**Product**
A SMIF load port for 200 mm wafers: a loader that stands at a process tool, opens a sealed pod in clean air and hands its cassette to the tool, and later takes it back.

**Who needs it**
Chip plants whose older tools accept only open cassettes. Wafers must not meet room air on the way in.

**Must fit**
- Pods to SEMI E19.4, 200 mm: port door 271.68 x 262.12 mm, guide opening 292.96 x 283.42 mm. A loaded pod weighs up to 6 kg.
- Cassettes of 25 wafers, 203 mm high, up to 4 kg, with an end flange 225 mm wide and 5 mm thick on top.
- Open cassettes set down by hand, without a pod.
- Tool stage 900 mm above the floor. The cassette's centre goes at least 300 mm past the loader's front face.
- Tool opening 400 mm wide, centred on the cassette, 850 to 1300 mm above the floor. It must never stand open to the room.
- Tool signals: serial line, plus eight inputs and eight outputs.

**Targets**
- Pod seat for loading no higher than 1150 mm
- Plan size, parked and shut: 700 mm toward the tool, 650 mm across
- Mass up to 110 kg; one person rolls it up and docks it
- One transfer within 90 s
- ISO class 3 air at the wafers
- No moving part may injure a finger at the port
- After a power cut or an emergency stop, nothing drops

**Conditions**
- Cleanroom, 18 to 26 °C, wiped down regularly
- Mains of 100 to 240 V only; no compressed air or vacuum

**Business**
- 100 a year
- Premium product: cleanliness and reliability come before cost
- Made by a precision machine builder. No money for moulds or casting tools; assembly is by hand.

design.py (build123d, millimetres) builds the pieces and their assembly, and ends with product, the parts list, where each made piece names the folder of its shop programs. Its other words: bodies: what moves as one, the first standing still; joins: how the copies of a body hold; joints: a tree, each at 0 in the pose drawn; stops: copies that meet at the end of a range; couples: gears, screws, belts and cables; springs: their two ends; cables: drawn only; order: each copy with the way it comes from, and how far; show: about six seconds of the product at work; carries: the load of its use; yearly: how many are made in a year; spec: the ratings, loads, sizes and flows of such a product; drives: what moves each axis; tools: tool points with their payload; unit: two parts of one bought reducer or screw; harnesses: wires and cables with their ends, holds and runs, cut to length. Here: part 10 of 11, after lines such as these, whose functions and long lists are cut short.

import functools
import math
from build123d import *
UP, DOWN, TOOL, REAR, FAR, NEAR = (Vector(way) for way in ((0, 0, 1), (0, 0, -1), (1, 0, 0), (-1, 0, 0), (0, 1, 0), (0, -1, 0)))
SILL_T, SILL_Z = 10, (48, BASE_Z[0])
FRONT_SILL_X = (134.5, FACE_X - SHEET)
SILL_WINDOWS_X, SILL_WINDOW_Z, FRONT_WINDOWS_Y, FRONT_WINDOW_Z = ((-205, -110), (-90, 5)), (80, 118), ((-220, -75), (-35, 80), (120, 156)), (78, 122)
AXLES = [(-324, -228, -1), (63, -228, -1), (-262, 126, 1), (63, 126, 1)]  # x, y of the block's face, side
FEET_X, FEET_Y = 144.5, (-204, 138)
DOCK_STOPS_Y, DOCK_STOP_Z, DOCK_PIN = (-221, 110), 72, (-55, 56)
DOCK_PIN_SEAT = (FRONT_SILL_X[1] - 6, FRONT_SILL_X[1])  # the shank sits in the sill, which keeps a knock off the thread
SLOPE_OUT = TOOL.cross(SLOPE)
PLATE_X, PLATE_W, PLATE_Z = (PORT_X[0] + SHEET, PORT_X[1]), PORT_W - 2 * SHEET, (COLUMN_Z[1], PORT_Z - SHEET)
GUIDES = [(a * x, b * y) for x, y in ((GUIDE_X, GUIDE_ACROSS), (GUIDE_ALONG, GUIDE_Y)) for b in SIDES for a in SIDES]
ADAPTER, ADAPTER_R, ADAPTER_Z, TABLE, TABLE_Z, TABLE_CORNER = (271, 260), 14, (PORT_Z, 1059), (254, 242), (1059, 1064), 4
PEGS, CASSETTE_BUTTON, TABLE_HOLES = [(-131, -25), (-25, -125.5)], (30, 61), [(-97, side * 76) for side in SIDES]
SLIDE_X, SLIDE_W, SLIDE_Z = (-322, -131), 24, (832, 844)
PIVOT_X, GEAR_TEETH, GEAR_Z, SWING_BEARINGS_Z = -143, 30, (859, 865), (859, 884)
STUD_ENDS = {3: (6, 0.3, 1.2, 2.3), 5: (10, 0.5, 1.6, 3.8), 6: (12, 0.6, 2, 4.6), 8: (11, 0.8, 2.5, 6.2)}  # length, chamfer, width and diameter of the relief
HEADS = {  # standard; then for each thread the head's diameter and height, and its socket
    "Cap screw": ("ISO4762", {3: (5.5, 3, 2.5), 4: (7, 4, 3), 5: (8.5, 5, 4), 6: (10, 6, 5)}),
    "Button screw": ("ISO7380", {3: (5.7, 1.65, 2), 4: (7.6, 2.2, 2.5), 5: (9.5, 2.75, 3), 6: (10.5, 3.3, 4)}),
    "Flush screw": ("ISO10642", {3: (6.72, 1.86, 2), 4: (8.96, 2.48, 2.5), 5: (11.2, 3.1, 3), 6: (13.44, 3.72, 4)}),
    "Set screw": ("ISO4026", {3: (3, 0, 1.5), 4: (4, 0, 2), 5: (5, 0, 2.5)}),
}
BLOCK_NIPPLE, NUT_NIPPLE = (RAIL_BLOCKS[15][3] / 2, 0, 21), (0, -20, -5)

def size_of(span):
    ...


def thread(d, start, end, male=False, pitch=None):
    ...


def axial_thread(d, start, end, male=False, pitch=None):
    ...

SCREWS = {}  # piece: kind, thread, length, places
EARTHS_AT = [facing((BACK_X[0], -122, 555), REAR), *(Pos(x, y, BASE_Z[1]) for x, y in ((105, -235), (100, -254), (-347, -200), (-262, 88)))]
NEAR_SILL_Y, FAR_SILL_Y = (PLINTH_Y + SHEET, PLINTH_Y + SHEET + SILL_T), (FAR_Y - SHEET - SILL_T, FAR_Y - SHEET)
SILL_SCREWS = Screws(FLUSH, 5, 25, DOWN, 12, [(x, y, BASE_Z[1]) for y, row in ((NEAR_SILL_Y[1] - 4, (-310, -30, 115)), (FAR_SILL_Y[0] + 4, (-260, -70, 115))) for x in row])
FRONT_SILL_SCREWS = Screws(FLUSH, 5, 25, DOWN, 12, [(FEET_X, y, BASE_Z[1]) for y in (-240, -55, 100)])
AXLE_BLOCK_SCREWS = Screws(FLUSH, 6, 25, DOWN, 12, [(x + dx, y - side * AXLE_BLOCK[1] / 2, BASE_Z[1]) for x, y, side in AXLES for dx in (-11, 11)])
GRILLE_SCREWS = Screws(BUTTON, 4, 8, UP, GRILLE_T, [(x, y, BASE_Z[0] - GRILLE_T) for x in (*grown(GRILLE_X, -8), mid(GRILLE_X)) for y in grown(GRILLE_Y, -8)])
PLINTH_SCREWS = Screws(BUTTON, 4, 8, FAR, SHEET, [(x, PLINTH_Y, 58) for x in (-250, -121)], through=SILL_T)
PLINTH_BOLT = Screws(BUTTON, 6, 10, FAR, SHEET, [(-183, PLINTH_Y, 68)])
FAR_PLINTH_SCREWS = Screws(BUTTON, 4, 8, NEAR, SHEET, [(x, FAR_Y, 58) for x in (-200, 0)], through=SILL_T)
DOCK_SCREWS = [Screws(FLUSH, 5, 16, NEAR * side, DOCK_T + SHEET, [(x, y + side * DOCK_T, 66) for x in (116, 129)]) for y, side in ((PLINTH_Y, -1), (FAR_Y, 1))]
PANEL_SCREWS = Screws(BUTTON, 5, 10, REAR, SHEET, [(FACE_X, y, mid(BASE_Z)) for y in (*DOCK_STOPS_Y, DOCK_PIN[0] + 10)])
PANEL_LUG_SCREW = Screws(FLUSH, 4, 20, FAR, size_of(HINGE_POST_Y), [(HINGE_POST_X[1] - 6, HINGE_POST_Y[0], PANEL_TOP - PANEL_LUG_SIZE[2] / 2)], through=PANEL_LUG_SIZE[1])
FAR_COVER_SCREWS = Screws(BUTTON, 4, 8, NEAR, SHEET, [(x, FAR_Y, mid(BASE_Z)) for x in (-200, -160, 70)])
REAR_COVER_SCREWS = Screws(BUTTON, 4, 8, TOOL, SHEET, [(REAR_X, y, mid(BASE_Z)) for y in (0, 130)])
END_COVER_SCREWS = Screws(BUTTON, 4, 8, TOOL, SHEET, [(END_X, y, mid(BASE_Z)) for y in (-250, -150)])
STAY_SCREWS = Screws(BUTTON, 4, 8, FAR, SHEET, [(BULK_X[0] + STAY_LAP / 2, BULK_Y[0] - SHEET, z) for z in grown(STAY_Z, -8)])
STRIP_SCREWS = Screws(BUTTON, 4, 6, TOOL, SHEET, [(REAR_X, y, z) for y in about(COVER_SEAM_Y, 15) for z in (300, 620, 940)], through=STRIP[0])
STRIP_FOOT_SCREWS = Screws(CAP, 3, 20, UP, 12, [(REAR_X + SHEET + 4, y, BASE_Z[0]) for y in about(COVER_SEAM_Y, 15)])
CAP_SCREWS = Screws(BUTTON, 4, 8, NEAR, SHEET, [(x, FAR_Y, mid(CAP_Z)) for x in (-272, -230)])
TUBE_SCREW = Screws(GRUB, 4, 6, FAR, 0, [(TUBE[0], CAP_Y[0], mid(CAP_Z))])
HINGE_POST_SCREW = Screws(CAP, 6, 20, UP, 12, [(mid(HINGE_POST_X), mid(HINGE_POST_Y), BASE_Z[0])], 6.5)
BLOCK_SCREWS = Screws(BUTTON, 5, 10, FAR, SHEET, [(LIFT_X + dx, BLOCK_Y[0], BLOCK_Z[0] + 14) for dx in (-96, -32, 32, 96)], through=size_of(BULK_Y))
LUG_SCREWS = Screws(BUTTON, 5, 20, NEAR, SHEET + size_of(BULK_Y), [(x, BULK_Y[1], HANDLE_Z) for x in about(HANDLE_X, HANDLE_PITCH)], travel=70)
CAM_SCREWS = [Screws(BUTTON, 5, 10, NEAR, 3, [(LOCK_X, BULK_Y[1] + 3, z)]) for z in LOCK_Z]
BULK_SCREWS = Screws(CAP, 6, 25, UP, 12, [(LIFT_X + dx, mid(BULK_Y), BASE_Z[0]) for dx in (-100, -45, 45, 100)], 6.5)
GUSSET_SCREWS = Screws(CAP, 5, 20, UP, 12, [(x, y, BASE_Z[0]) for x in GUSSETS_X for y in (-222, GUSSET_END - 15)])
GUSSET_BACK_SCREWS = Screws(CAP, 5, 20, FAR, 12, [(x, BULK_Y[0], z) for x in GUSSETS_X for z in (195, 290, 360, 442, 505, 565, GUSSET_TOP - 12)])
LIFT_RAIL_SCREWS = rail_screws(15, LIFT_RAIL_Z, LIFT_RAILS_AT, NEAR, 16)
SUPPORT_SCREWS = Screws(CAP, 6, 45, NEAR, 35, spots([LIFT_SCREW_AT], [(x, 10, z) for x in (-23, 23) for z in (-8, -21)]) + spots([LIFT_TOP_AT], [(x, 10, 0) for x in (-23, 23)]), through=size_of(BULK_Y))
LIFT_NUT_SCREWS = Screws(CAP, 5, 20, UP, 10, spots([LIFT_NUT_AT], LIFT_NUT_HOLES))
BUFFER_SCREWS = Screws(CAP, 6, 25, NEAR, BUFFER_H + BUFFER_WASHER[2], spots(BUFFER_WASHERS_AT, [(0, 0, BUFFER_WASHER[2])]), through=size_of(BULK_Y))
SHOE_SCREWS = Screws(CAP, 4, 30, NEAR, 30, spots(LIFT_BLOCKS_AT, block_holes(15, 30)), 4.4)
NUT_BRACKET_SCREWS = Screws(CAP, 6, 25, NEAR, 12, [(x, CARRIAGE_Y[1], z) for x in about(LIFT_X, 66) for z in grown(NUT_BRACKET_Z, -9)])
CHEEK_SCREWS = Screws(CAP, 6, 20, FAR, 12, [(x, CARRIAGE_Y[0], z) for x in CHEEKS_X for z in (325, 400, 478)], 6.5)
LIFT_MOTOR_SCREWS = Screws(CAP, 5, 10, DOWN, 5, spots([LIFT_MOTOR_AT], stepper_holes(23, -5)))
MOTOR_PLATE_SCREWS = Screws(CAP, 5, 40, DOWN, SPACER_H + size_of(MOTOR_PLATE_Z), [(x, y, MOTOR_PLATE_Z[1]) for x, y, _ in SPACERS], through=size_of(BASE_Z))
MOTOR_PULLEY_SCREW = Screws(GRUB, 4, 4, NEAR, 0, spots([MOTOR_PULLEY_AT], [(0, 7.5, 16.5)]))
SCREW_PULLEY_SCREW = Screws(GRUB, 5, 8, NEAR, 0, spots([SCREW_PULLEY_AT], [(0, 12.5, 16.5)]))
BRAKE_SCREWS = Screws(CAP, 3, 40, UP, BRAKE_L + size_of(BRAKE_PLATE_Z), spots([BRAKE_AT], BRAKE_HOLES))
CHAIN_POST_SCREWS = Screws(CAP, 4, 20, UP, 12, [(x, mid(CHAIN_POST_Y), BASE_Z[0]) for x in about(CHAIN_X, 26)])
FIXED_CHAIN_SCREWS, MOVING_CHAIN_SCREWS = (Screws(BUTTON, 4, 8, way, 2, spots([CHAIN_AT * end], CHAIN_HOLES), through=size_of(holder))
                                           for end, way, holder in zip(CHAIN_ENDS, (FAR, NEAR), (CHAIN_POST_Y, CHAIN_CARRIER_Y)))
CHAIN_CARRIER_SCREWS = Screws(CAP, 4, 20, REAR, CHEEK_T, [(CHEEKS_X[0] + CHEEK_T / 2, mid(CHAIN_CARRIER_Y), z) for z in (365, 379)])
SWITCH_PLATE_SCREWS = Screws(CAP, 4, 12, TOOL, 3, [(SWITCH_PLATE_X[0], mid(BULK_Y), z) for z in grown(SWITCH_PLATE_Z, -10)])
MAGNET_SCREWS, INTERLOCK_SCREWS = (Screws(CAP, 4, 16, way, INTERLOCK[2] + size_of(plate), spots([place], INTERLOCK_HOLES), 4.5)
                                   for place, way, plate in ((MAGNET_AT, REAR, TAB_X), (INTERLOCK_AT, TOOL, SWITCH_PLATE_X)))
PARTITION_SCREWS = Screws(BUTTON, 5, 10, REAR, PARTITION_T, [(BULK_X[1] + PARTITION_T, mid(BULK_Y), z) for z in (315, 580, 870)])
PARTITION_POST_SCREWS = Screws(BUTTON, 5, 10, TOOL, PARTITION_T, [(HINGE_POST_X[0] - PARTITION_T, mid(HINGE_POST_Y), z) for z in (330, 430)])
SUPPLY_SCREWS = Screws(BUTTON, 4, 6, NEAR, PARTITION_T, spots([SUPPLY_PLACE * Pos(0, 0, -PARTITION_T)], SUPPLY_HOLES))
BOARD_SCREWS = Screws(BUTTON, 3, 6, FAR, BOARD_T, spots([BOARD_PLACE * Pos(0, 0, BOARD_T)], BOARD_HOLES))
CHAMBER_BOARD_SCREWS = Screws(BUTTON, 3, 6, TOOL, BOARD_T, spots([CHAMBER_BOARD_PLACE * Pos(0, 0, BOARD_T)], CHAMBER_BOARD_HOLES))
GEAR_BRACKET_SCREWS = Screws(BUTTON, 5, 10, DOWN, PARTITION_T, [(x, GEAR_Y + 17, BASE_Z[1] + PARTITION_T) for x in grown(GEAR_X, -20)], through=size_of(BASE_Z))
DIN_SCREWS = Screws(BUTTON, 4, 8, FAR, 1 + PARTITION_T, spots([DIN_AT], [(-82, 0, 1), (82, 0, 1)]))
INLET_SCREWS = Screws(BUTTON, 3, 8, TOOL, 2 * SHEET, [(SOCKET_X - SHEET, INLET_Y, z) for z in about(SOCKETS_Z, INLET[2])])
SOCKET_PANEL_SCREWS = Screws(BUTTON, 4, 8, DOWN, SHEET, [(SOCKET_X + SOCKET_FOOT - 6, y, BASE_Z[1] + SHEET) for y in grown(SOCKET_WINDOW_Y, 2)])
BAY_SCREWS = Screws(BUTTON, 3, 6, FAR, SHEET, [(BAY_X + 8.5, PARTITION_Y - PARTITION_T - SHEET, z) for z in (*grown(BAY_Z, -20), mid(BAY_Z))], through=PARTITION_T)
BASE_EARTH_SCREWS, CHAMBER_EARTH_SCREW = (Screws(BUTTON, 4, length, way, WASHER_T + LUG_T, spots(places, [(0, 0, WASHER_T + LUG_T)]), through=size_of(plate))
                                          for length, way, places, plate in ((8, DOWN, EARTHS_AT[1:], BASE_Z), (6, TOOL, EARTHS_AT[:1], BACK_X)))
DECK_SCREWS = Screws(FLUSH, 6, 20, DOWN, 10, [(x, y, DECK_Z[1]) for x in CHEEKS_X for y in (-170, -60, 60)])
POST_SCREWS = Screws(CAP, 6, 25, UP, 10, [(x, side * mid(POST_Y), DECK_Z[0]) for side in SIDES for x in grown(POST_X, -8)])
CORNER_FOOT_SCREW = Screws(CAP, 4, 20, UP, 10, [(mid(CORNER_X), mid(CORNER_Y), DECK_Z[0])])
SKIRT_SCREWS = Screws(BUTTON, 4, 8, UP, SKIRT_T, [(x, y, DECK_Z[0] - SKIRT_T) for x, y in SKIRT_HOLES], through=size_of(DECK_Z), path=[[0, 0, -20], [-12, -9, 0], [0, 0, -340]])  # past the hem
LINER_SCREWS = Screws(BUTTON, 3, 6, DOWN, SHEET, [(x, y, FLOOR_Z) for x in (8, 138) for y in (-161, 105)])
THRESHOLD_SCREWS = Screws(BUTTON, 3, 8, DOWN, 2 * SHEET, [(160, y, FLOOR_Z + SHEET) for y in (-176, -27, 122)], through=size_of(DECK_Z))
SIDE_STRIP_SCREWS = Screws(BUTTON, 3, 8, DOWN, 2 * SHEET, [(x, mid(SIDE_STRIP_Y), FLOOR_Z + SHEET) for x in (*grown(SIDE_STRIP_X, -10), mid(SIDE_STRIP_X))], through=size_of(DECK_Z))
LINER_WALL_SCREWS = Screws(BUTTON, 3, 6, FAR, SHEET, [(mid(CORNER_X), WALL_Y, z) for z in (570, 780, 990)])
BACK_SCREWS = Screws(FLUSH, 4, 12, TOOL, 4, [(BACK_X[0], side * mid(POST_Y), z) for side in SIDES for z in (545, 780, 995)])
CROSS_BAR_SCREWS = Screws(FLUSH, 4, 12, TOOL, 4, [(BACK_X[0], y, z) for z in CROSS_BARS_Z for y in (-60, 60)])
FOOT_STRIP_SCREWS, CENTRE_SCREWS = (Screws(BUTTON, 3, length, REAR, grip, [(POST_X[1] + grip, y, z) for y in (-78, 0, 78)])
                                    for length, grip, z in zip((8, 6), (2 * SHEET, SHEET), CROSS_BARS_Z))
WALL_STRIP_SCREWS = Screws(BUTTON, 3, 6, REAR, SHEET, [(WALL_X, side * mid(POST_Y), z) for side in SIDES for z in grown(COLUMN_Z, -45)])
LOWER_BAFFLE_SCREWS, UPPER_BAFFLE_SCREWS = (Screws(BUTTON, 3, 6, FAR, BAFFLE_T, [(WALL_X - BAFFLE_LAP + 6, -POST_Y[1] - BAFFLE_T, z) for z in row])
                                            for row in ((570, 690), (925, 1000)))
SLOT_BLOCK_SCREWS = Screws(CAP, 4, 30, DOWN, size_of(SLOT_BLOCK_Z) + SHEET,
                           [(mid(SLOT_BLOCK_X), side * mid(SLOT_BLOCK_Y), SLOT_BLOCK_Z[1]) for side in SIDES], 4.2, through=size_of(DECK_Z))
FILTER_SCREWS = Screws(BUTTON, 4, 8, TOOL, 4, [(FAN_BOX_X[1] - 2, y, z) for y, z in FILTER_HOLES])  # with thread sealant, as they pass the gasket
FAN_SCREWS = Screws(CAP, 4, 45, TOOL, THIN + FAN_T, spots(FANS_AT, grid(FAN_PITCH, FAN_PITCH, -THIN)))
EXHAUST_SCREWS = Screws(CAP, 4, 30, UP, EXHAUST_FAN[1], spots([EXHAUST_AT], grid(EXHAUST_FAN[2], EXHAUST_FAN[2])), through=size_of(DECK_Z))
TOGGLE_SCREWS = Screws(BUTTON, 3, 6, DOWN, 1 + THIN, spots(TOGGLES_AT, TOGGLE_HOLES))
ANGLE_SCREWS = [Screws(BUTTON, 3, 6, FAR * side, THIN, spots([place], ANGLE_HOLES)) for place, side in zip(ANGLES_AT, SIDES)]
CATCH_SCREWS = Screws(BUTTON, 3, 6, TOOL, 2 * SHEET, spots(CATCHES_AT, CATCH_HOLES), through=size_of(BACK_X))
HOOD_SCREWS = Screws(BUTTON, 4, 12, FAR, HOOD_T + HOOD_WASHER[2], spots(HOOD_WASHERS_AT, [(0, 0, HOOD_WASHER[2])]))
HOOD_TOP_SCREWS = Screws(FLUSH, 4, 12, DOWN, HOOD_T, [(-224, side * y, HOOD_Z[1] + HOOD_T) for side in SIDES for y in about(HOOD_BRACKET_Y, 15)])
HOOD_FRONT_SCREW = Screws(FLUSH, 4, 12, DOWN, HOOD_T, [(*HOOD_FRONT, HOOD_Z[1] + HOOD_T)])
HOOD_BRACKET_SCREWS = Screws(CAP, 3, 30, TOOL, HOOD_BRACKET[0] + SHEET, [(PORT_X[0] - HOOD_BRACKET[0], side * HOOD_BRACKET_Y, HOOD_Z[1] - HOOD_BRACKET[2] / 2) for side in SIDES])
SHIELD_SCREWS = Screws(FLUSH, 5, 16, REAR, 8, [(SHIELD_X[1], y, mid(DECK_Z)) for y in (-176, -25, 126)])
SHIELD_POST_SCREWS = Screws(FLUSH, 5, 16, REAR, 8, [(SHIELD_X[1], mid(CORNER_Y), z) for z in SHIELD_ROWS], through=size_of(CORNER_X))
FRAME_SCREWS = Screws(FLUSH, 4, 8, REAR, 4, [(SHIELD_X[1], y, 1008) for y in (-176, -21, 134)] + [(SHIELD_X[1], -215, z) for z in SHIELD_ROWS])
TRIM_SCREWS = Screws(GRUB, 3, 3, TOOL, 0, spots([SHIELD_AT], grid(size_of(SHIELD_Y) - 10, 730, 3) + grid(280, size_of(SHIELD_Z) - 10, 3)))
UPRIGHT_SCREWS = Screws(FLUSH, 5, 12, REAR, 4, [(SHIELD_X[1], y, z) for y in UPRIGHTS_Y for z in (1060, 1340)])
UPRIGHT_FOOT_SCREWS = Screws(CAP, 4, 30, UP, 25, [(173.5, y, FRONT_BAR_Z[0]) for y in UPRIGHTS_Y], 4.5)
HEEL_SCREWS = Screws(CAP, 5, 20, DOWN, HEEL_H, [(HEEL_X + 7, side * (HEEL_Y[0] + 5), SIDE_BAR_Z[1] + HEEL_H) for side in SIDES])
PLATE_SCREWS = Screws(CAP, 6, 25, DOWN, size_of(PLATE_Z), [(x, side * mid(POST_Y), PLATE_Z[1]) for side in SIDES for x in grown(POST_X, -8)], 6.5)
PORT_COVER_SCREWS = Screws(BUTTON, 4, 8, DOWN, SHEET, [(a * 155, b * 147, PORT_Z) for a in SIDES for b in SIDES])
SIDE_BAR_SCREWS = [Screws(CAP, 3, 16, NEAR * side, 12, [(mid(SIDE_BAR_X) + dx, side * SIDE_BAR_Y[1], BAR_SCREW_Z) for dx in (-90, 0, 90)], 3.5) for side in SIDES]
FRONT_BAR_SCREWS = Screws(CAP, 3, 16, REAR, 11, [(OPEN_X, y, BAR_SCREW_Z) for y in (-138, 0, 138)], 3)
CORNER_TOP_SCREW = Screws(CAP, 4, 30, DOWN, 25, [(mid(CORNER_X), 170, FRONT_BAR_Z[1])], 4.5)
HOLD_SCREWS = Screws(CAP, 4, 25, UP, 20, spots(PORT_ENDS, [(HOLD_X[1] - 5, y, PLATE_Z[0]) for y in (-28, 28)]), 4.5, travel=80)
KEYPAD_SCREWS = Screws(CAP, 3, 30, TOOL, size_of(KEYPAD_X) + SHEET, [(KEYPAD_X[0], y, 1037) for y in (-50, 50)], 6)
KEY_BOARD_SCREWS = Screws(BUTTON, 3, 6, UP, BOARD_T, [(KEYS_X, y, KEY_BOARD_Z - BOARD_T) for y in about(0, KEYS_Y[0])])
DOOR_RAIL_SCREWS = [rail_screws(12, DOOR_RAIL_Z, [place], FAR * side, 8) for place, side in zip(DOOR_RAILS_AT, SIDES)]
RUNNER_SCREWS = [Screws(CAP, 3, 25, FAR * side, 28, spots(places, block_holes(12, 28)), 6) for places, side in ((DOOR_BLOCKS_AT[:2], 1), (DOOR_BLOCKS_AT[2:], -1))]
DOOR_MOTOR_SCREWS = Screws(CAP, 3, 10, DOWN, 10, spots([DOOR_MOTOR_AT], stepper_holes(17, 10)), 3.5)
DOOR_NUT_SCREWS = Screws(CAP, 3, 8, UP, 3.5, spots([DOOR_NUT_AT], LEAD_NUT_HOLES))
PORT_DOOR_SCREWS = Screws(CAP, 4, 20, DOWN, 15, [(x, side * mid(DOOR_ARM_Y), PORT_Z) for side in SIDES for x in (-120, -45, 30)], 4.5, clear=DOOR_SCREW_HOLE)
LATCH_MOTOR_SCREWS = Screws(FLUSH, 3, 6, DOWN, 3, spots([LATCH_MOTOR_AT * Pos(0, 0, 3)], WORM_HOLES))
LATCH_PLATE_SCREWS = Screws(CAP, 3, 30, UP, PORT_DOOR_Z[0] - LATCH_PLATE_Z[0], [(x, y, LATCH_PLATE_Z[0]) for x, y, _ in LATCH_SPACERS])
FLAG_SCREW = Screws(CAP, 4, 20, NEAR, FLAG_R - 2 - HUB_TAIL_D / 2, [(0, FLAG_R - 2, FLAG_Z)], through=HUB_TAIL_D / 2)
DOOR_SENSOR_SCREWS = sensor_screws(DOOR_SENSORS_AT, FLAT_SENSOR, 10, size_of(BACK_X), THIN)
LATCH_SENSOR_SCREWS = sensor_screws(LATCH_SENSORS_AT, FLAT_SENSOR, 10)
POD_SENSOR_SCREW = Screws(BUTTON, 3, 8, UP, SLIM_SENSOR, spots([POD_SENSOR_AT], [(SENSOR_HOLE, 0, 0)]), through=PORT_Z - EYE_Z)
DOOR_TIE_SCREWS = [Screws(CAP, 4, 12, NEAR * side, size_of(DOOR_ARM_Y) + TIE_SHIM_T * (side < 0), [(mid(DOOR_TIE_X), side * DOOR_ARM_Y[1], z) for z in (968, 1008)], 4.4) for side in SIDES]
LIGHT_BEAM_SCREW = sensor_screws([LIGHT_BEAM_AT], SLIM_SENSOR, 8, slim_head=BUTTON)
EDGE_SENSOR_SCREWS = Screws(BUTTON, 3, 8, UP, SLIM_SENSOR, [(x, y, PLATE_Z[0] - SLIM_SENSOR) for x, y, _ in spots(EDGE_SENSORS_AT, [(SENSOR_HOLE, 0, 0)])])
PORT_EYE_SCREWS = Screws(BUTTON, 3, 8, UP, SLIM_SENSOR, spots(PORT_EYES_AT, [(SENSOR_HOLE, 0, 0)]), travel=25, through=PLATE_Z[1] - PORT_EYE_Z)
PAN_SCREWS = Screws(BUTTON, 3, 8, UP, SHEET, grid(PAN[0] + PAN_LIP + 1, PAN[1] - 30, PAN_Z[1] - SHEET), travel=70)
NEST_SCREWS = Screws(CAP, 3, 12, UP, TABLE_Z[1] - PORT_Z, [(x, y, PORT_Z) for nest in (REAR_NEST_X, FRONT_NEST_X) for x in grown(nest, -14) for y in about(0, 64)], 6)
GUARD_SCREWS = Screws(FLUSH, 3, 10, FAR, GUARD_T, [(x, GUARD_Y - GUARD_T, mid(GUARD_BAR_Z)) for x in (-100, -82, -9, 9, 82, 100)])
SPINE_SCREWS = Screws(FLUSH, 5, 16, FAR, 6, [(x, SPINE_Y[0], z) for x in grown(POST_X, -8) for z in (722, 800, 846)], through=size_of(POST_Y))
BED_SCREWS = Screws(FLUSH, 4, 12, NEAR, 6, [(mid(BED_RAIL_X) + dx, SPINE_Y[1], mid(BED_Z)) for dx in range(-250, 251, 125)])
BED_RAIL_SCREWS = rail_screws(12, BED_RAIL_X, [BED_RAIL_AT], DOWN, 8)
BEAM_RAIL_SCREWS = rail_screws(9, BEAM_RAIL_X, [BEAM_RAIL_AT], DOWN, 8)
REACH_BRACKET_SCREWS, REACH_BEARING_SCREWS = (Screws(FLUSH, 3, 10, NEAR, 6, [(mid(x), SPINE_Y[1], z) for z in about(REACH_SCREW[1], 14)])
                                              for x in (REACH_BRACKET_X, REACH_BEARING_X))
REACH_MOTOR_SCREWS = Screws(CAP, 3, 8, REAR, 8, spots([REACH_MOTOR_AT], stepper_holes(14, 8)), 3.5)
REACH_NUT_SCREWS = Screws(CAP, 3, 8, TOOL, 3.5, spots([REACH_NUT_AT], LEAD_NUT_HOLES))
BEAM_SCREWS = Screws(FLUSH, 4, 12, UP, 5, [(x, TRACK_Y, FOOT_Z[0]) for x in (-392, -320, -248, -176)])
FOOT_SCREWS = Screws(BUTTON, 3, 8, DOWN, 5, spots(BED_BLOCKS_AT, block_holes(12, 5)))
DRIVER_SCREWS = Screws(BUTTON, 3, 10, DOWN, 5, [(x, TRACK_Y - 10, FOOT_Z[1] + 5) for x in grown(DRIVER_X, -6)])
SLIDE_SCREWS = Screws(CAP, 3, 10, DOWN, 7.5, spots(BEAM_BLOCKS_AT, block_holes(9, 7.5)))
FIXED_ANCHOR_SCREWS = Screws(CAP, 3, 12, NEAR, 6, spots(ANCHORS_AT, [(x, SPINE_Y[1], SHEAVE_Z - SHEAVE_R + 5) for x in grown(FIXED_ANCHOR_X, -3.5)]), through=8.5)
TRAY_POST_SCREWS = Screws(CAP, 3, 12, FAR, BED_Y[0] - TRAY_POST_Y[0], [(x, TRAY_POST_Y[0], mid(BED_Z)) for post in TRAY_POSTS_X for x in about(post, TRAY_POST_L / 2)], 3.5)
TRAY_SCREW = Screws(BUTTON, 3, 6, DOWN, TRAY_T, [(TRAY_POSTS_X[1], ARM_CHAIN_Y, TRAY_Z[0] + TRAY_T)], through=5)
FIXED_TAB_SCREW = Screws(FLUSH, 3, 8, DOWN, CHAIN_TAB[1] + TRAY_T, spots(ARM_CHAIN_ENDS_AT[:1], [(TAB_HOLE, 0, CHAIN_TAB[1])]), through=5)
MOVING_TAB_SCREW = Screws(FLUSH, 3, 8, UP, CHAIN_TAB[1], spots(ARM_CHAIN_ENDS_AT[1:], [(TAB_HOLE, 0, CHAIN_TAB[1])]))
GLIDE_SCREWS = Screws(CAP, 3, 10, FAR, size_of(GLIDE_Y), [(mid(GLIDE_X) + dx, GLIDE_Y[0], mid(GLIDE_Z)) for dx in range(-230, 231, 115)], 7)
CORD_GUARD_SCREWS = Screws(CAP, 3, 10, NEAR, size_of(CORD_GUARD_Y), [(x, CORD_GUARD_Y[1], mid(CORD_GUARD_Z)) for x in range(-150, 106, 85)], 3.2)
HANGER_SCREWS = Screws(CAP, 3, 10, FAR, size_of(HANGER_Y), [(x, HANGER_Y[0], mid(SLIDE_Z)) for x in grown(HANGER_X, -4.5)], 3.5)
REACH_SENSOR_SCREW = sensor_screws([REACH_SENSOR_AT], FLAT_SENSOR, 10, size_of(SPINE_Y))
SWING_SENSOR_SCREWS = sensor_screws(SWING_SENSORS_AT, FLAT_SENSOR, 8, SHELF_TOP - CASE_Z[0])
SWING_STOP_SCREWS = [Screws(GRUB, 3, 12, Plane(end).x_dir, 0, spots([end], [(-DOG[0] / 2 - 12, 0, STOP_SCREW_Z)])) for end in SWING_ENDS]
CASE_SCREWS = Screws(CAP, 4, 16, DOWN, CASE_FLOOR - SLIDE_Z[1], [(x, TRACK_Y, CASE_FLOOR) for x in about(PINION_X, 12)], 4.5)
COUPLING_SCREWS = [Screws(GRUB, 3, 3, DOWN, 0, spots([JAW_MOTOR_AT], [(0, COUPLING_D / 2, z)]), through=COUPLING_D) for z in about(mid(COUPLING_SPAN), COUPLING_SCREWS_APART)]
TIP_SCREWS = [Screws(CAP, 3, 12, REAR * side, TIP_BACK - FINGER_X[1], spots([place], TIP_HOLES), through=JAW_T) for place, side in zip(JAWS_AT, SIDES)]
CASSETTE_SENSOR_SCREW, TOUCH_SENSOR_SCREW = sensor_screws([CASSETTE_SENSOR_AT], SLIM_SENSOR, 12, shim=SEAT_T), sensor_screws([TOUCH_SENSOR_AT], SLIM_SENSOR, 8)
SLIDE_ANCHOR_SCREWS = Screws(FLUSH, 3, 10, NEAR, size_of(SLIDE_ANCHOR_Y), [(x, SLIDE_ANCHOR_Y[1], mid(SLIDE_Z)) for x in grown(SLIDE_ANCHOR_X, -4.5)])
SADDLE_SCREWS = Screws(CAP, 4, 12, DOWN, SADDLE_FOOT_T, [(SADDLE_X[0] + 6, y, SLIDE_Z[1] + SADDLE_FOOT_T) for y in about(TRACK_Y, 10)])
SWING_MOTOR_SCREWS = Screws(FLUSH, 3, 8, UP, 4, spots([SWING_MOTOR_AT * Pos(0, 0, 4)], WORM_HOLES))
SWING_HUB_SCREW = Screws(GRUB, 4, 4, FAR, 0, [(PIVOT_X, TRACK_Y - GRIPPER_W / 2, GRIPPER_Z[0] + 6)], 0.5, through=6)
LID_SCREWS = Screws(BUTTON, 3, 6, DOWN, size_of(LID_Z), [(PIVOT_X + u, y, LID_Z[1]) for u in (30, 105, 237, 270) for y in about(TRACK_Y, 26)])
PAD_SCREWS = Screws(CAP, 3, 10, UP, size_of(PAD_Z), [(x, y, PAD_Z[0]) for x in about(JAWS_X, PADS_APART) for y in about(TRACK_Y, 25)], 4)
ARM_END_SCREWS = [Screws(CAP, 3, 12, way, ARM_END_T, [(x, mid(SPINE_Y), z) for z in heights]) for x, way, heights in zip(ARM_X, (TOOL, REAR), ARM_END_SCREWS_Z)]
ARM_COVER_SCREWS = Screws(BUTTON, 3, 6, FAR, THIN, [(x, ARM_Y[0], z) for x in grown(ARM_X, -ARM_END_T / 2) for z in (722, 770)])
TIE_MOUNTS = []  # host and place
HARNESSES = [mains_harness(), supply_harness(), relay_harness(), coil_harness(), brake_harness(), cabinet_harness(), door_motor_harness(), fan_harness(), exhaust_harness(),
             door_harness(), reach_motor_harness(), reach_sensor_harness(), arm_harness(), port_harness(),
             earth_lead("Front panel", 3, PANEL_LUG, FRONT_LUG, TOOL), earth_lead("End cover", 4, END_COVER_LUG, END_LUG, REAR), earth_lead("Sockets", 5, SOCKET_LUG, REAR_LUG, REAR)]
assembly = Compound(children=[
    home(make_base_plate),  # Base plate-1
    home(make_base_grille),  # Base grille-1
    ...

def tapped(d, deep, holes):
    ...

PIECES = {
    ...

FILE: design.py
    **{piece: {"bought": f"{HEADS[kind][0]} M{d}x{length}", "finish": "stainless steel"} for piece, (kind, d, length, _) in SCREWS.items()},
}

PIECES["Lift block"]["threads"].append(thread(4, BLOCK_NIPPLE, Vector(BLOCK_NIPPLE) + REAR * 5))

# Threads in made pieces, each in its piece's own coordinates
for studded, stud_d in (("Adapter peg", 3), ("Docking pin", 6), ("Guide post", 5), ("Pivot post", 8)):
    PIECES[studded]["threads"] = [axial_thread(stud_d, -STUD_ENDS[stud_d][0], -STUD_ENDS[stud_d][2], True)]
SILL_ZERO = Vector(FRONT_SILL_X[0], NEAR_SILL_Y[0], SILL_Z[0])
PIECES["Front sill"]["threads"] = [thread(d, Vector(mouth) - SILL_ZERO, Vector(mouth) - SILL_ZERO + way) for d, way, mouths in (
    (6, REAR * 14, [(DOCK_PIN_SEAT[0], *DOCK_PIN)]),
    (8, REAR * 20, [(FRONT_SILL_X[1], y, DOCK_STOP_Z) for y in DOCK_STOPS_Y]),
    (10, UP * (FRONT_WINDOW_Z[0] - SILL_Z[0]), [(FEET_X, y, SILL_Z[0]) for y in FEET_Y])) for mouth in mouths]
PIECES["Port plate"]["threads"] = tapped(5, -10, [(x - PLATE_X[0], y + PLATE_W / 2, size_of(PLATE_Z)) for x, y in GUIDES])
PIECES["Adapter base"]["threads"] = tapped(3, -6.5, [(x + ADAPTER[0] / 2, y + ADAPTER[1] / 2, size_of(ADAPTER_Z)) for x, y in PEGS])
PIECES["Slide bar"]["threads"] = tapped(8, size_of(SLIDE_Z), [(PIVOT_X - SLIDE_X[0], SLIDE_W / 2, 0)])

BODIES = {"frame": []}


def copies(names):
    """The copies that a text like 'Wheel-2, Lift block-1..4, Deck' lists; a name without a number is its first copy."""
    found = []
    for name in names.split(", "):
        piece, _, numbers = name.partition("-")
        first, _, last = (numbers or "1").partition("..")
        found += [name] if name.startswith("@") else [f"{piece}-{k}" for k in range(int(first), int(last or first) + 1)]
    return found


def put(body, names, way=None, travel=0, *fasteners, along_with=(), **more):
    """The steps that fit these copies of a body, with the moving parts that come in them, and then their screws."""
    step = {"put": [], **more}
    for owner, own in [(body, names), *along_with]:
        step["put"] += copies(own)
        BODIES.setdefault(owner, []).extend(copy for copy in copies(own) if not copy.startswith("@"))
    if way is not None:
        step.update({"from": list(way), "travel": travel})
    return [step, *screw_in(body, *fasteners)]


def screw_in(body, *fasteners):
    for pattern in fasteners:
        BODIES[body] += pattern.copies
    return [pattern.step for pattern in fasteners]


def tie_mounts(body, *hosts):
    """The steps that stick them on these copies."""
    ways = {}
    for k, (host, place) in enumerate(TIE_MOUNTS, 1):
        if host in copies(", ".join(hosts)):
            ways.setdefault(tuple(round(v) for v in Plane(place).z_dir), []).append(f"Tie mount-{k}")
    return [step for way, names in ways.items() for step in put(body, ", ".join(names), way, 10)]


def earth_point(k, way):
    """The steps that fit the k-th stud to a fixed cover, with its washer and nut."""
    return [step for name in (f"Earth stud-{k}", f"Earth lock washer-{len(EARTHS_AT) + k}", f"Earth nut-{k}") for step in put("frame", name, way, 20)]


def group(name, *steps):
    return [{"group": name, "steps": sum(steps, [])}]


ORDER = sum([
    # Base
    put("frame", "Base plate"),
    group("hinge post", put("frame", "Hinge post"), put("frame", "Hinge pin-1..2", TOOL, 20)),
    put("frame", "@hinge post", UP, 30, HINGE_POST_SCREW),
    group("bulkhead", put("frame", "Bulkhead"), put("frame", "Dowel-1..2", DOWN, 30)),
    put("frame", "@bulkhead", UP, 30, BULK_SCREWS),
    put("frame", "Door buffer-1..2", NEAR, 20),
    put("frame", "Near sill, Far sill", DOWN, 30, SILL_SCREWS),
    put("frame", "Front sill", TOOL, 40, FRONT_SILL_SCREWS),
    put("frame", "Axle block-1..4", DOWN, 120, AXLE_BLOCK_SCREWS),
    put("frame", "Base grille", DOWN, 30, GRILLE_SCREWS),
    put("frame", "Front plinth", TOOL, 480),
    put("frame", "Side plinth", NEAR, 20, PLINTH_SCREWS, PLINTH_BOLT, FAR_PLINTH_SCREWS),
    *[put(f"wheel {k}", f"Wheel-{k}", DOWN, 60) + put("frame", f"Axle bolt-{k}", FAR * side, 70) for k, (_, _, side) in enumerate(AXLES, 1)],
    put("frame", "Near docking bracket", NEAR, 20, DOCK_SCREWS[0]),
    put("frame", "Far docking bracket", FAR, 20, DOCK_SCREWS[1]),
    put("frame", "Docking nut-1..2", TOOL, 20),
    put("frame", "Docking pin, Docking bolt-1..2", TOOL, 40),
    put("frame", "Foot nut-1..2", DOWN, 20),
    *[put("frame", f"Levelling foot-{k}, Foot stud-{k}", DOWN, 50) for k in (1, 2)],

    # Lift
    put("frame", "Lift rail-1..2", FAR, 60, LIFT_RAIL_SCREWS),
    put("chamber", "Lift block-1..4", UP, 560),
    put("chamber", "Block nipple-1..4", UP, 20),
    put("frame", "Lift buffer-1..2", FAR, 40),
    put("frame", "Buffer washer-1..4", FAR, 10, BUFFER_SCREWS),
    group("lift screw",
          put("lift screw", "Lift screw", along_with=[("chamber", "Lift nut")]),
          put("chamber", "Nut bracket", UP, 400, LIFT_NUT_SCREWS),
          put("chamber", "Nut nipple", NEAR, 20),
          put("frame", "Fixed support", DOWN, 100, along_with=[("lift screw", "Fixed support ring")]),
          put("lift screw", "Bearing lock nut", DOWN, 70),
          put("frame", "Support bearing outer", UP, 30, along_with=[("lift screw", "Support bearing inner")]),
          put("lift screw", "Circlip", UP, 20),
          put("frame", "Free support", UP, 30),
          put("lift screw", "Screw pulley", DOWN, 60, SCREW_PULLEY_SCREW),
          put("lift screw", "Brake key", NEAR, 10)),
    put("frame", "@lift screw", None, 0, SUPPORT_SCREWS, path=[[0, 0, 40], [0, 80, 0]]),
    group("lift motor",
          put("frame", "Lift motor plate"),
          put("frame", "Lift motor", UP, 30, LIFT_MOTOR_SCREWS, along_with=[("lift motor", "Lift motor shaft")]),
          put("lift motor", "Motor pulley", DOWN, 30, MOTOR_PULLEY_SCREW)),
    put("frame", "Motor spacer-1..4", UP, 30),
    put("frame", "@lift motor", UP, 60, MOTOR_PLATE_SCREWS),
    put("frame", "Lift belt", in_place="wound"),  # slipped under and onto the pulleys before the motor plate is drawn tight
    put("frame", "Cable bush-6", UP, 20),
    *[group(f"{end} sensor",
            put("frame", f"Lift sensor-{k}"),
            put("frame", f"Sensor nut-{2 * k - 1}", TOOL, 30),
            put("frame", holder, TOOL, 30),
            put("frame", f"Sensor nut-{2 * k}", TOOL, 30)) for k, end, holder in ((1, "lower", "Gusset-1"), (2, "upper", "Switch plate"))],
    put("frame", "@lower sensor", REAR, 60),
    put("frame", "Gusset-2", FAR, 60, GUSSET_SCREWS, GUSSET_BACK_SCREWS),
    put("frame", "Brake plate", path=[[0, 0, -15], [0, 10, 0], [0, 0, -100]]),
    put("frame", "Lift brake, Brake armature", None, 0, BRAKE_SCREWS, along_with=[("lift screw", "Brake rotor")], path=[[0, 0, -15], [0, 10, 0], [0, 0, -100]]),
    put("frame", "@upper sensor", REAR, 40, SWITCH_PLATE_SCREWS),
    put("frame", "Door interlock", REAR, 40, INTERLOCK_SCREWS),
    put("frame", "Mounting nut-1..2", TOOL, 10),
    group("chain", put("frame", "Chain post"), put("frame", "Drag chain", NEAR, 20, FIXED_CHAIN_SCREWS)),  # its links roll with the lift
    put("frame", "@chain", UP, 30, CHAIN_POST_SCREWS),
    tie_mounts("frame", "Base plate", "Bulkhead", "Gusset-1..2", "Chain post"),
    put("frame", "Earth lock washer-2..5", UP, 10, BASE_EARTH_SCREWS),
    put("chamber", "Carriage shoe-1..2", FAR, 40),
    group("carriage",
          put("chamber", "Carriage plate"),
          put("chamber", "Cheek-1", FAR, 20),
          put("chamber", "Chain carrier", REAR, 20, CHAIN_CARRIER_SCREWS),
          tie_mounts("chamber", "Chain carrier"),
          put("chamber", "Drag chain end", FAR, 20, MOVING_CHAIN_SCREWS),
          put("chamber", "Cheek-2", FAR, 20, CHEEK_SCREWS)),
    put("chamber", "@carriage", UP, 720, SHOE_SCREWS, NUT_BRACKET_SCREWS),

    # Mains gear
    group("sockets",
          put("frame", "Socket panel"),
          earth_point(5, TOOL),
          put("frame", "Mains inlet, Parallel socket, Serial socket", REAR, 40, INLET_SCREWS),
          put("frame", "Screwlock-1..4", REAR, 20),
          put("frame", "Socket nut-1..2, Screwlock nut-1..4", TOOL, 40)),
    put("frame", "@sockets", UP, 30, SOCKET_PANEL_SCREWS),
    group("mains gear",
          put("frame", "Gear bracket"),
          tie_mounts("frame", "Gear bracket"),
          group("rail",
                put("frame", "DIN rail"),
                *[put("frame", name, TOOL, 180) for name in copies("Rail end clip-1, Circuit breaker, Safety relay, Contactor, Terminal-1..4, Earth terminal-1..3, Rail end clip-2")]),
          put("frame", "@rail", NEAR, 20, DIN_SCREWS),
          put("frame", "Mounting nut-5..6", FAR, 10)),
    put("frame", "@mains gear", UP, 60, GEAR_BRACKET_SCREWS),

    # Chamber and door lift
    group("deck",
          put("chamber", "Deck"),
          put("chamber", "Post dowel-1..2", UP, 20),
          put("chamber", "Exhaust fan", DOWN, 30, EXHAUST_SCREWS, along_with=[("exhaust fan", "Exhaust fan rotor")]),
          put("chamber", "Door motor", DOWN, 560, DOOR_MOTOR_SCREWS, along_with=[("door screw", "Door screw")]),
          group("door nut", put("port door", "Door carriage-1"), put("port door", "Door nut", DOWN, 20, DOOR_NUT_SCREWS)),
          put("port door", "@door nut", UP, 120),
          *[group(f"{name} post",
                  put("chamber", f"{name.title()} post"),
                  put("chamber", f"Door rail-{k + 1}", NEAR * side, 20, DOOR_RAIL_SCREWS[k]),
                  *[put("port door", f"Door block-{2 * k + n}", UP, 100) for n in (1, 2)]) + put("chamber", f"@{name} post", path=[[0, 0, 8], [0, 90 * side, 0]])
            for k, (name, side) in enumerate((("far", 1), ("near", -1)))],
          screw_in("chamber", POST_SCREWS),
          put("port door", "Door carriage-2", FAR, 30),
          put("port door", "Far door arm", NEAR, 30, RUNNER_SCREWS[0]),
          put("port door", "Near door arm", FAR, 30, RUNNER_SCREWS[1]),
          put("chamber", "Corner post", UP, 30, CORNER_FOOT_SCREW),
          group("back plate",
                put("chamber", "Back plate"),
                put("chamber", "Sensor shim-1..2", TOOL, 20),
                put("chamber", "End sensor-1..2, Ribbon clip-1, Wire duct", TOOL, 20, DOOR_SENSOR_SCREWS),
                put("chamber", "Cable bush-1..2, Board standoff-7..12, Fan box stud-1..2", REAR, 20),
                tie_mounts("chamber", "Back plate")),
          put("chamber", "@back plate", REAR, 40, BACK_SCREWS),
          put("port door", "Ribbon clip-2", TOOL, 20),
          put("chamber", "Cross bar-1..2", TOOL, 60, CROSS_BAR_SCREWS),
          put("chamber", "Earth lock washer-1", REAR, 10, CHAMBER_EARTH_SCREW),
          tie_mounts("chamber", "Deck", "Near post"),
          put("chamber", "Skirt", DOWN, 30, SKIRT_SCREWS)),
    put("chamber", "Dowel-3..4", UP, 30),
    put("chamber", "@deck", UP, 800, DECK_SCREWS),
    put("chamber", "Chamber board", REAR, 240, CHAMBER_BOARD_SCREWS),
    put("chamber", "Centre panel", TOOL, 400, CENTRE_SCREWS),
    put("chamber", "Wall strip-1..2", TOOL, 350, WALL_STRIP_SCREWS),
    put("chamber", "Reflector-4..5", TOOL, 20),
    put("chamber", "Liner", TOOL, 350, LINER_SCREWS, LINER_WALL_SCREWS),
    put("chamber", "Foot strip", TOOL, 20, FOOT_STRIP_SCREWS),
    put("chamber", "Threshold, Side strip", UP, 20, THRESHOLD_SCREWS, SIDE_STRIP_SCREWS),
    put("chamber", "Slot block-1..2", UP, 40, SLOT_BLOCK_SCREWS),
    put("chamber", "Lower baffle", UP, 540, LOWER_BAFFLE_SCREWS),

    # Arm
    group("spine",
          put("chamber", "Arm spine"),
          put("chamber", "Cable bush-3..4", FAR, 20),
          tie_mounts("chamber", "Arm spine"),
          put("chamber", "Arm bed", NEAR, 30, BED_SCREWS),
          tie_mounts("chamber", "Arm bed"),
          put("chamber", "Bed rail", UP, 100, BED_RAIL_SCREWS)),
    put("chamber", "@spine", UP, 340, SPINE_SCREWS),
    group("beam",
          put("beam", "Beam"),
          put("beam", "Beam foot", DOWN, 20, BEAM_SCREWS),
          put("beam", "Bed block-1..2", DOWN, 20, FOOT_SCREWS),
          put("beam", "Beam rail", UP, 20, BEAM_RAIL_SCREWS),
          put("slide", "Beam block-1", REAR, 120),
          put("slide", "Beam block-2", TOOL, 380),
          put("beam", "Stop pin-1..2", UP, 30),
          *[put(f"sheave {k}", f"Sheave-{k}", FAR, 20) for k in (1, 2)],
          put("beam", "Sheave screw-1..2", FAR, 20),
          put("beam", "Cord guard", FAR, 20, CORD_GUARD_SCREWS)),
    put("beam", "@beam", path=[[-240, 0, 0], [0, 0, 270]]),
    put("chamber", "Fixed anchor-1", path=[[-350, 0, 0], [0, 0, 80]]),
    put("chamber", "Cord stop-1, Cord stop-3", path=[[-340, 0, 0], [0, 0, 80]]),
    put("chamber", "Fixed anchor-2", None, 0, FIXED_ANCHOR_SCREWS, path=[[-330, 0, 0], [0, 0, 80]]),

    group("reach drive",
          put("chamber", "Reach motor bracket"),
          put("chamber", "Reach motor", REAR, 400, REACH_MOTOR_SCREWS, along_with=[("reach screw", "Reach screw")]),
          group("reach nut", put("beam", "Beam driver"), put("beam", "Reach nut", REAR, 20, REACH_NUT_SCREWS)),
          put("beam", "@reach nut", TOOL, 380),
          group("reach bearing",
                put("chamber", "Reach bearing block"),
                put("chamber", "Screw bearing outer-2", REAR, 20, along_with=[("reach screw", "Screw bearing inner-2")])),
          put("chamber", "@reach bearing", TOOL, 20)),
    put("chamber", "@reach drive", None, 0, REACH_BRACKET_SCREWS, REACH_BEARING_SCREWS, path=[[0, -34, 0], [0, 0, 330]]),
    screw_in("beam", DRIVER_SCREWS),
    group("chain tray",
          put("chamber", "Chain tray"),
          put("chamber", "Tray post-1..2", DOWN, 20, TRAY_SCREW),
          put("chamber", "Arm chain", UP, 20, FIXED_TAB_SCREW)),  # its links roll with the slide
    put("chamber", "@chain tray", None, 0, TRAY_POST_SCREWS, path=[[0, -20, 0], [0, 0, 290]]),
    group("slide",
          put("slide", "Slide bar"),
          put("slide", "Slide anchor", FAR, 20, SLIDE_ANCHOR_SCREWS),
          put("slide", "Cord stop-2, Cord stop-4", DOWN, 20),
          put("slide", "Chain hanger", NEAR, 20, HANGER_SCREWS),
          put("slide", "Arm chain end", DOWN, 20, MOVING_TAB_SCREW),
          tie_mounts("slide", "Slide bar"),
          put("slide", "Pivot post, Target pin, Saddle dowel-1..2", UP, 20),
          put("slide", "Pivot bush", NEAR, 10)),
    put("slide", "@slide", UP, 240, SLIDE_SCREWS),
    group("gear case",
          put("slide", "Gear case"),
          put("slide", "End sensor-6..7", UP, 20, SWING_SENSOR_SCREWS, *SWING_STOP_SCREWS),
          *[put("slide", f"Stop nut-{k}", way, 10) for k, way in ((1, NEAR), (2, REAR))]),
    put("slide", "@gear case", UP, 200, CASE_SCREWS),
    put("chamber", "End sensor-5", UP, 30, REACH_SENSOR_SCREW),
    group("swing drive",
          put("slide", "Motor saddle"),
          put("slide", "Worm gearbox-2, Worm motor-2, Worm motor tags-2", UP, 20, SWING_MOTOR_SCREWS, along_with=[("swing pinion", "Worm motor shaft-2")]),
          put("swing pinion", "Swing pinion", DOWN, 30)),
    group("jaw drive",
          put("gripper", "Jaw motor", along_with=[("jaw screw", "Jaw motor shaft")]),
          group("jaws",
                put("jaw screw", "Jaw screw"),
                group("inner jaw", put("inner jaw", "Jaw-2"), put("inner jaw", "Jaw nut-2", REAR, 30)),
                put("inner jaw", "@inner jaw", REAR, 50),
                put("jaw screw", "Jaw coupling", REAR, 20, COUPLING_SCREWS[1]),
                group("outer jaw", put("outer jaw", "Jaw-1"), put("outer jaw", "Jaw nut-1", TOOL, 30)),
                put("outer jaw", "@outer jaw", TOOL, 30)),
          put("jaw screw", "@jaws", TOOL, 20, COUPLING_SCREWS[0])),
    group("gripper",
          put("gripper", "Gripper body"),
          put("gripper", "Thrust block", UP, 20),
          put("gripper", "@jaw drive", UP, 50),
          *[put(body, f"Jaw tip-{k}", DOWN, 20, TIP_SCREWS[k - 1]) for k, body in ((1, "outer jaw"), (2, "inner jaw"))],
          put("gripper", "Swing hub, Swing dog", DOWN, 30, SWING_HUB_SCREW),
          put("gripper", "Swing bearing outer-1", DOWN, 20, along_with=[("slide", "Swing bearing inner-1")]),
          put("slide", "Bearing spacer", UP, 40),
          put("gripper", "Swing bearing outer-2", UP, 20, along_with=[("slide", "Swing bearing inner-2")]),
          put("gripper", "Centring pad-1..2, Sensor seat", DOWN, 20, PAD_SCREWS),
          put("gripper", "Presence sensor-2..3", DOWN, 20, CASSETTE_SENSOR_SCREW, TOUCH_SENSOR_SCREW)),
    put("gripper", "@gripper", UP, 190),
    put("slide", "Circlip-2", UP, 20),
    put("gripper", "Wire guide", UP, 20),
    put("slide", "@swing drive", UP, 200, SADDLE_SCREWS),
    put("slide", "Motor cap", REAR, 30),
    put("beam", "Glide strip", TOOL, 560, GLIDE_SCREWS),
    put("gripper", "Gripper lid", UP, 20, LID_SCREWS),
    put("chamber", "Arm rear plate", REAR, 20, ARM_END_SCREWS[0]),
    put("chamber", "Arm front plate", TOOL, 40, ARM_END_SCREWS[1]),
    put("chamber", "Arm cover", TOOL, 600, ARM_COVER_SCREWS),
    put("chamber", "Upper baffle", UP, 140, UPPER_BAFFLE_SCREWS),

    # Port
    put("chamber", "Post dowel-3..4", UP, 20),
    *[group(f"hold down {k}",
            put("chamber", f"Hold down block-{k}"),
            put(f"hold down {k}", f"Hold down blade-{k}", way, 20),
            put("chamber", f"Hold down motor-{k}", DOWN, 30, along_with=[(f"hold down {k}", f"Hold down shaft-{k}")])) for k, way in ((1, TOOL), (2, REAR))],
    group("port",
          put("chamber", "Port plate"),
          put("chamber", "Screw bearing outer-1", DOWN, 20, along_with=[("door screw", "Screw bearing inner-1")]),
          put("chamber", "Far side bar", FAR, 20, SIDE_BAR_SCREWS[0]),
          put("chamber", "Near side bar", NEAR, 20, SIDE_BAR_SCREWS[1]),
          put("chamber", "Antenna seat", UP, 20),
          put("chamber", "Tag antenna", UP, 20),
          put("chamber", "Presence sensor-4..5, Edge sensor-1..4", DOWN, 20, PORT_EYE_SCREWS, EDGE_SENSOR_SCREWS),
          put("chamber", "Protrusion sensor", DOWN, 20, LIGHT_BEAM_SCREW),
          put("chamber", "Reflector-1..3", DOWN, 20),
          put("chamber", "Front bar", TOOL, 40, FRONT_BAR_SCREWS),
          put("chamber", "Far upright, Near upright", UP, 30, UPRIGHT_FOOT_SCREWS, HEEL_SCREWS)),
    put("chamber", "@port", UP, 40, PLATE_SCREWS, CORNER_TOP_SCREW),
    put("chamber", "Port cover", UP, 360, PORT_COVER_SCREWS),
    put("chamber", "Reader cover, Release plug", UP, 20),
    put("chamber", "@hold down 1", UP, 30),
    put("chamber", "@hold down 2", UP, 30, HOLD_SCREWS),
    put("port door", "Door tie", path=[[0, 0, -80], [360, 0, 0]]),
    put("port door", "Tie shim", None, 0, *DOOR_TIE_SCREWS, path=[[0, 0, -80], [360, 0, 0]]),
    group("port door",
          put("port door", "Port door"),
          put("port door", "Registration pin-1..3, Door seal", UP, 20),
          put("port door", "Latch bearing outer", DOWN, 20, along_with=[("pod latch", "Latch bearing inner")]),
          group("latch hub", put("pod latch", "Latch hub"), put("pod latch", "Latch pin-1..2", UP, 20)),
          put("pod latch", "@latch hub", UP, 30),
          put("port door", "End sensor-3..4, Presence sensor-1", DOWN, 20, LATCH_SENSOR_SCREWS, POD_SENSOR_SCREW),
          put("port door", "Latch spacer-1..4", DOWN, 20),
          group("latch drive",
                put("port door", "Latch plate"),
                put("port door", "Worm gearbox-1, Worm motor-1, Worm motor tags-1", DOWN, 20, LATCH_MOTOR_SCREWS, along_with=[("pod latch", "Worm motor shaft-1")])),
          put("port door", "@latch drive", DOWN, 30, LATCH_PLATE_SCREWS),
          screw_in("pod latch", FLAG_SCREW)),
    put("port door", "@port door", UP, 90, PORT_DOOR_SCREWS),
    put("port door", "Door pan", None, 0, PAN_SCREWS, path=[[0, 0, -60], [300, 0, 0]]),

    # Keypad, air, handle block, hood and shield
    group("keypad",
          put("chamber", "Keypad board"),
          *[put("chamber", f"Key switch-{k}, {colour} lamp", UP, 20, along_with=[(f"key {k}", f"Key cap-{k}")]) for k, colour in enumerate(("Green", "Yellow", "Red"), 1)],
          put("chamber", "Keypad housing", UP, 40, KEY_BOARD_SCREWS)),
    put("chamber", "@keypad", REAR, 40, KEYPAD_SCREWS),
    put("chamber", "Fan gasket", REAR, 70),
    put("chamber", "Filter, Filter pack, Filter guard", REAR, 70, FILTER_SCREWS),
    put("chamber", "Latch catch-1..2", REAR, 30, CATCH_SCREWS),
    group("fan box",
          put("chamber", "Fan box"),
          put("chamber", "Cable bush-5", DOWN, 20),
          tie_mounts("chamber", "Fan box"),
          *[put("chamber", f"Fan-{k}", TOOL, 80, along_with=[(f"fan {k}", f"Fan rotor-{k}")]) for k in (1, 2)],
          put("chamber", "Latch angle-1..2", TOOL, 80, *ANGLE_SCREWS),
          put("chamber", "Toggle latch-1..2", UP, 20, FAN_SCREWS, TOGGLE_SCREWS),  # their levers open for a filter change
          put("chamber", "Mounting nut-7..14", TOOL, 40)),
    put("chamber", "@fan box", path=[[0, 0, 3.2], [-200, 0, 0]]),
    group("handle block", put("frame", "Handle block"), put("frame", "Round level, Hole plug", UP, 20)),
    put("frame", "@handle block", UP, 160, BLOCK_SCREWS),
    put("frame", "Handle lug-1..2", NEAR, 20, LUG_SCREWS),
    put("chamber", "Hood bracket-1..2", REAR, 40, HOOD_BRACKET_SCREWS),
    group("hood", put("chamber", "Hood wall"), put("chamber", "Hood top", UP, 20)),
    put("chamber", "@hood", UP, 900, HOOD_TOP_SCREWS, HOOD_FRONT_SCREW),
    put("chamber", "Hood washer-1..3", NEAR, 10, HOOD_SCREWS),
    put("chamber", "Guide post-1..8", UP, 20),
    put("chamber", "Shield frame", TOOL, 30),
    group("shield",
          put("chamber", "Shield"),
          put("chamber", "End trim-1", DOWN, 20), put("chamber", "End trim-2", UP, 20),
          put("chamber", "Side trim-1", NEAR, 20), put("chamber", "Side trim-2", FAR, 20, TRIM_SCREWS)),
    put("chamber", "@shield", TOOL, 30, SHIELD_SCREWS, SHIELD_POST_SCREWS, FRAME_SCREWS, UPRIGHT_SCREWS),

    # Controller and covers
    group("partition",
          put("frame", "Partition"),
          tie_mounts("frame", "Partition"),
          put("frame", "Power supply, Terminal cover", NEAR, 70, SUPPLY_SCREWS),
          put("frame", "Board standoff-1..6", NEAR, 70),
          put("frame", "Controller board", NEAR, 70, BOARD_SCREWS)),
    put("frame", "@partition", NEAR, 80, PARTITION_SCREWS, PARTITION_POST_SCREWS),
    group("bay wall", put("frame", "Bay wall"), put("frame", "Cable bush-7", REAR, 20), tie_mounts("frame", "Bay wall")),
    put("frame", "@bay wall", None, 0, BAY_SCREWS, path=[[-1, 0, 0], [0, -70, 0]]),
    put("frame", "Cover stay", NEAR, 60, STAY_SCREWS),
    group("front panel",
          put("frame", "Front panel"),
          put("frame", "Panel lug", REAR, 20), put("frame", "Panel tab", NEAR, 10),
          earth_point(3, REAR),
          put("frame", "Guide strip-1", REAR, 20), put("frame", "Guide strip-2", NEAR, 10)),
    put("frame", "@front panel", None, 0, PANEL_SCREWS, PANEL_LUG_SCREW, path=[[10, 0, 0], [0, 460, 0]]),
    group("service door",
          put("service door", "Service door"),
          put("service door", "Hinge socket-1..2, Magnet tab, Earth stud", FAR, 20),
          put("service door", "Interlock magnet", FAR, 20, MAGNET_SCREWS),
          put("service door", "Mounting nut-3..4", REAR, 10),
          put("service door", "Earth lock washer-6", FAR, 20),
          put("service door", "Earth nut", FAR, 20),
          tie_mounts("service door", "Service door"),
          *[put("service door", f"Lock housing-{k}", NEAR, 30, along_with=[(f"lock {k}", f"Lock insert-{k}")]) for k in (1, 2)],
          put("service door", "Lock nut-1..2", FAR, 30),
          put("service door", "Emergency stop", SLOPE_OUT, 40, along_with=[("stop button", "Emergency stop head")]),
          put("service door", "Emergency stop nut", -SLOPE_OUT, 35)),
    put("service door", "@service door", path=[[0, 0, 16], [0, -80, 0]]),
    *[put(f"lock {k}", f"Lock cam-{k}", None, 0, CAM_SCREWS[k - 1], path=[[0, 4, 0], [-150, 0, 0]]) for k in (1, 2)],
    put("frame", "Joint strip", REAR, 150, STRIP_FOOT_SCREWS),
    group("end cover", put("frame", "End cover"), put("frame", "Cover hook", TOOL, 30), earth_point(4, TOOL)),
    put("frame", "@end cover", None, 0, END_COVER_SCREWS, path=[[0, 0, 16], [-160, 0, 0]]),
    group("rear cover", put("frame", "Rear cover"), earth_point(2, NEAR)),
    put("frame", "@rear cover", REAR, 150, REAR_COVER_SCREWS, FAR_COVER_SCREWS, STRIP_SCREWS),
    group("tube", put("frame", "Upright tube"), put("frame", "Corner cap", UP, 150, TUBE_SCREW), put("frame", "Tube plug", UP, 20)),
    put("frame", "@tube", UP, 910, CAP_SCREWS),
    put("handle", "Handle bail, Handle grip", NEAR, 30),
    *[put("frame", f"Handle pin-{k}", way, 20) for k, way in ((1, REAR), (2, TOOL))],
    put("cabinet key", "Key", NEAR, 30),
    put("cabinet key", "Key loop", in_place="tied"),

    # Adapter and guard
    group("adapter",
          put("port door", "Adapter base"),
          put("port door", "Button spring", UP, 20),
          put("cassette button", "Cassette button", UP, 20),
          put("port door", "Adapter plate", UP, 20),
          put("port door", "Rear nest, Front nest", UP, 20, NEST_SCREWS),
          put("port door", "Adapter peg-1..2, Corner pad-1..4", UP, 30)),
    put("port door", "@adapter", UP, 40),
    group("guard",
          put("guard", "Guard bar"),
          put("guard", "Guard", NEAR, 20, GUARD_SCREWS),
          put("guard", "Guard front", TOOL, 20),
          put("guard", "Guard top", UP, 20)),
    put("guard", "@guard", UP, 40),
], [])


def joint(kind, name, on, at, axis, span=None, moves=None, **more):
    return {"name": name, "type": kind, "on": on, "moves": moves or name, "at": list(at), "axis": list(axis), **({"range": list(span)} if span else {}), **more}


def stop(name, at, between):
    return {"joint": name, "at": at, "between": copies(between)}


def drive(name, by, rated, peak, speed, brake=False):
    return {"joint": name, "by": copies(by), "rated": rated, "peak": peak, "speed": speed, "brake": brake}


def joined(how, host, names):
    return [[copy, copies(host)[0], how] for copy in copies(names)]
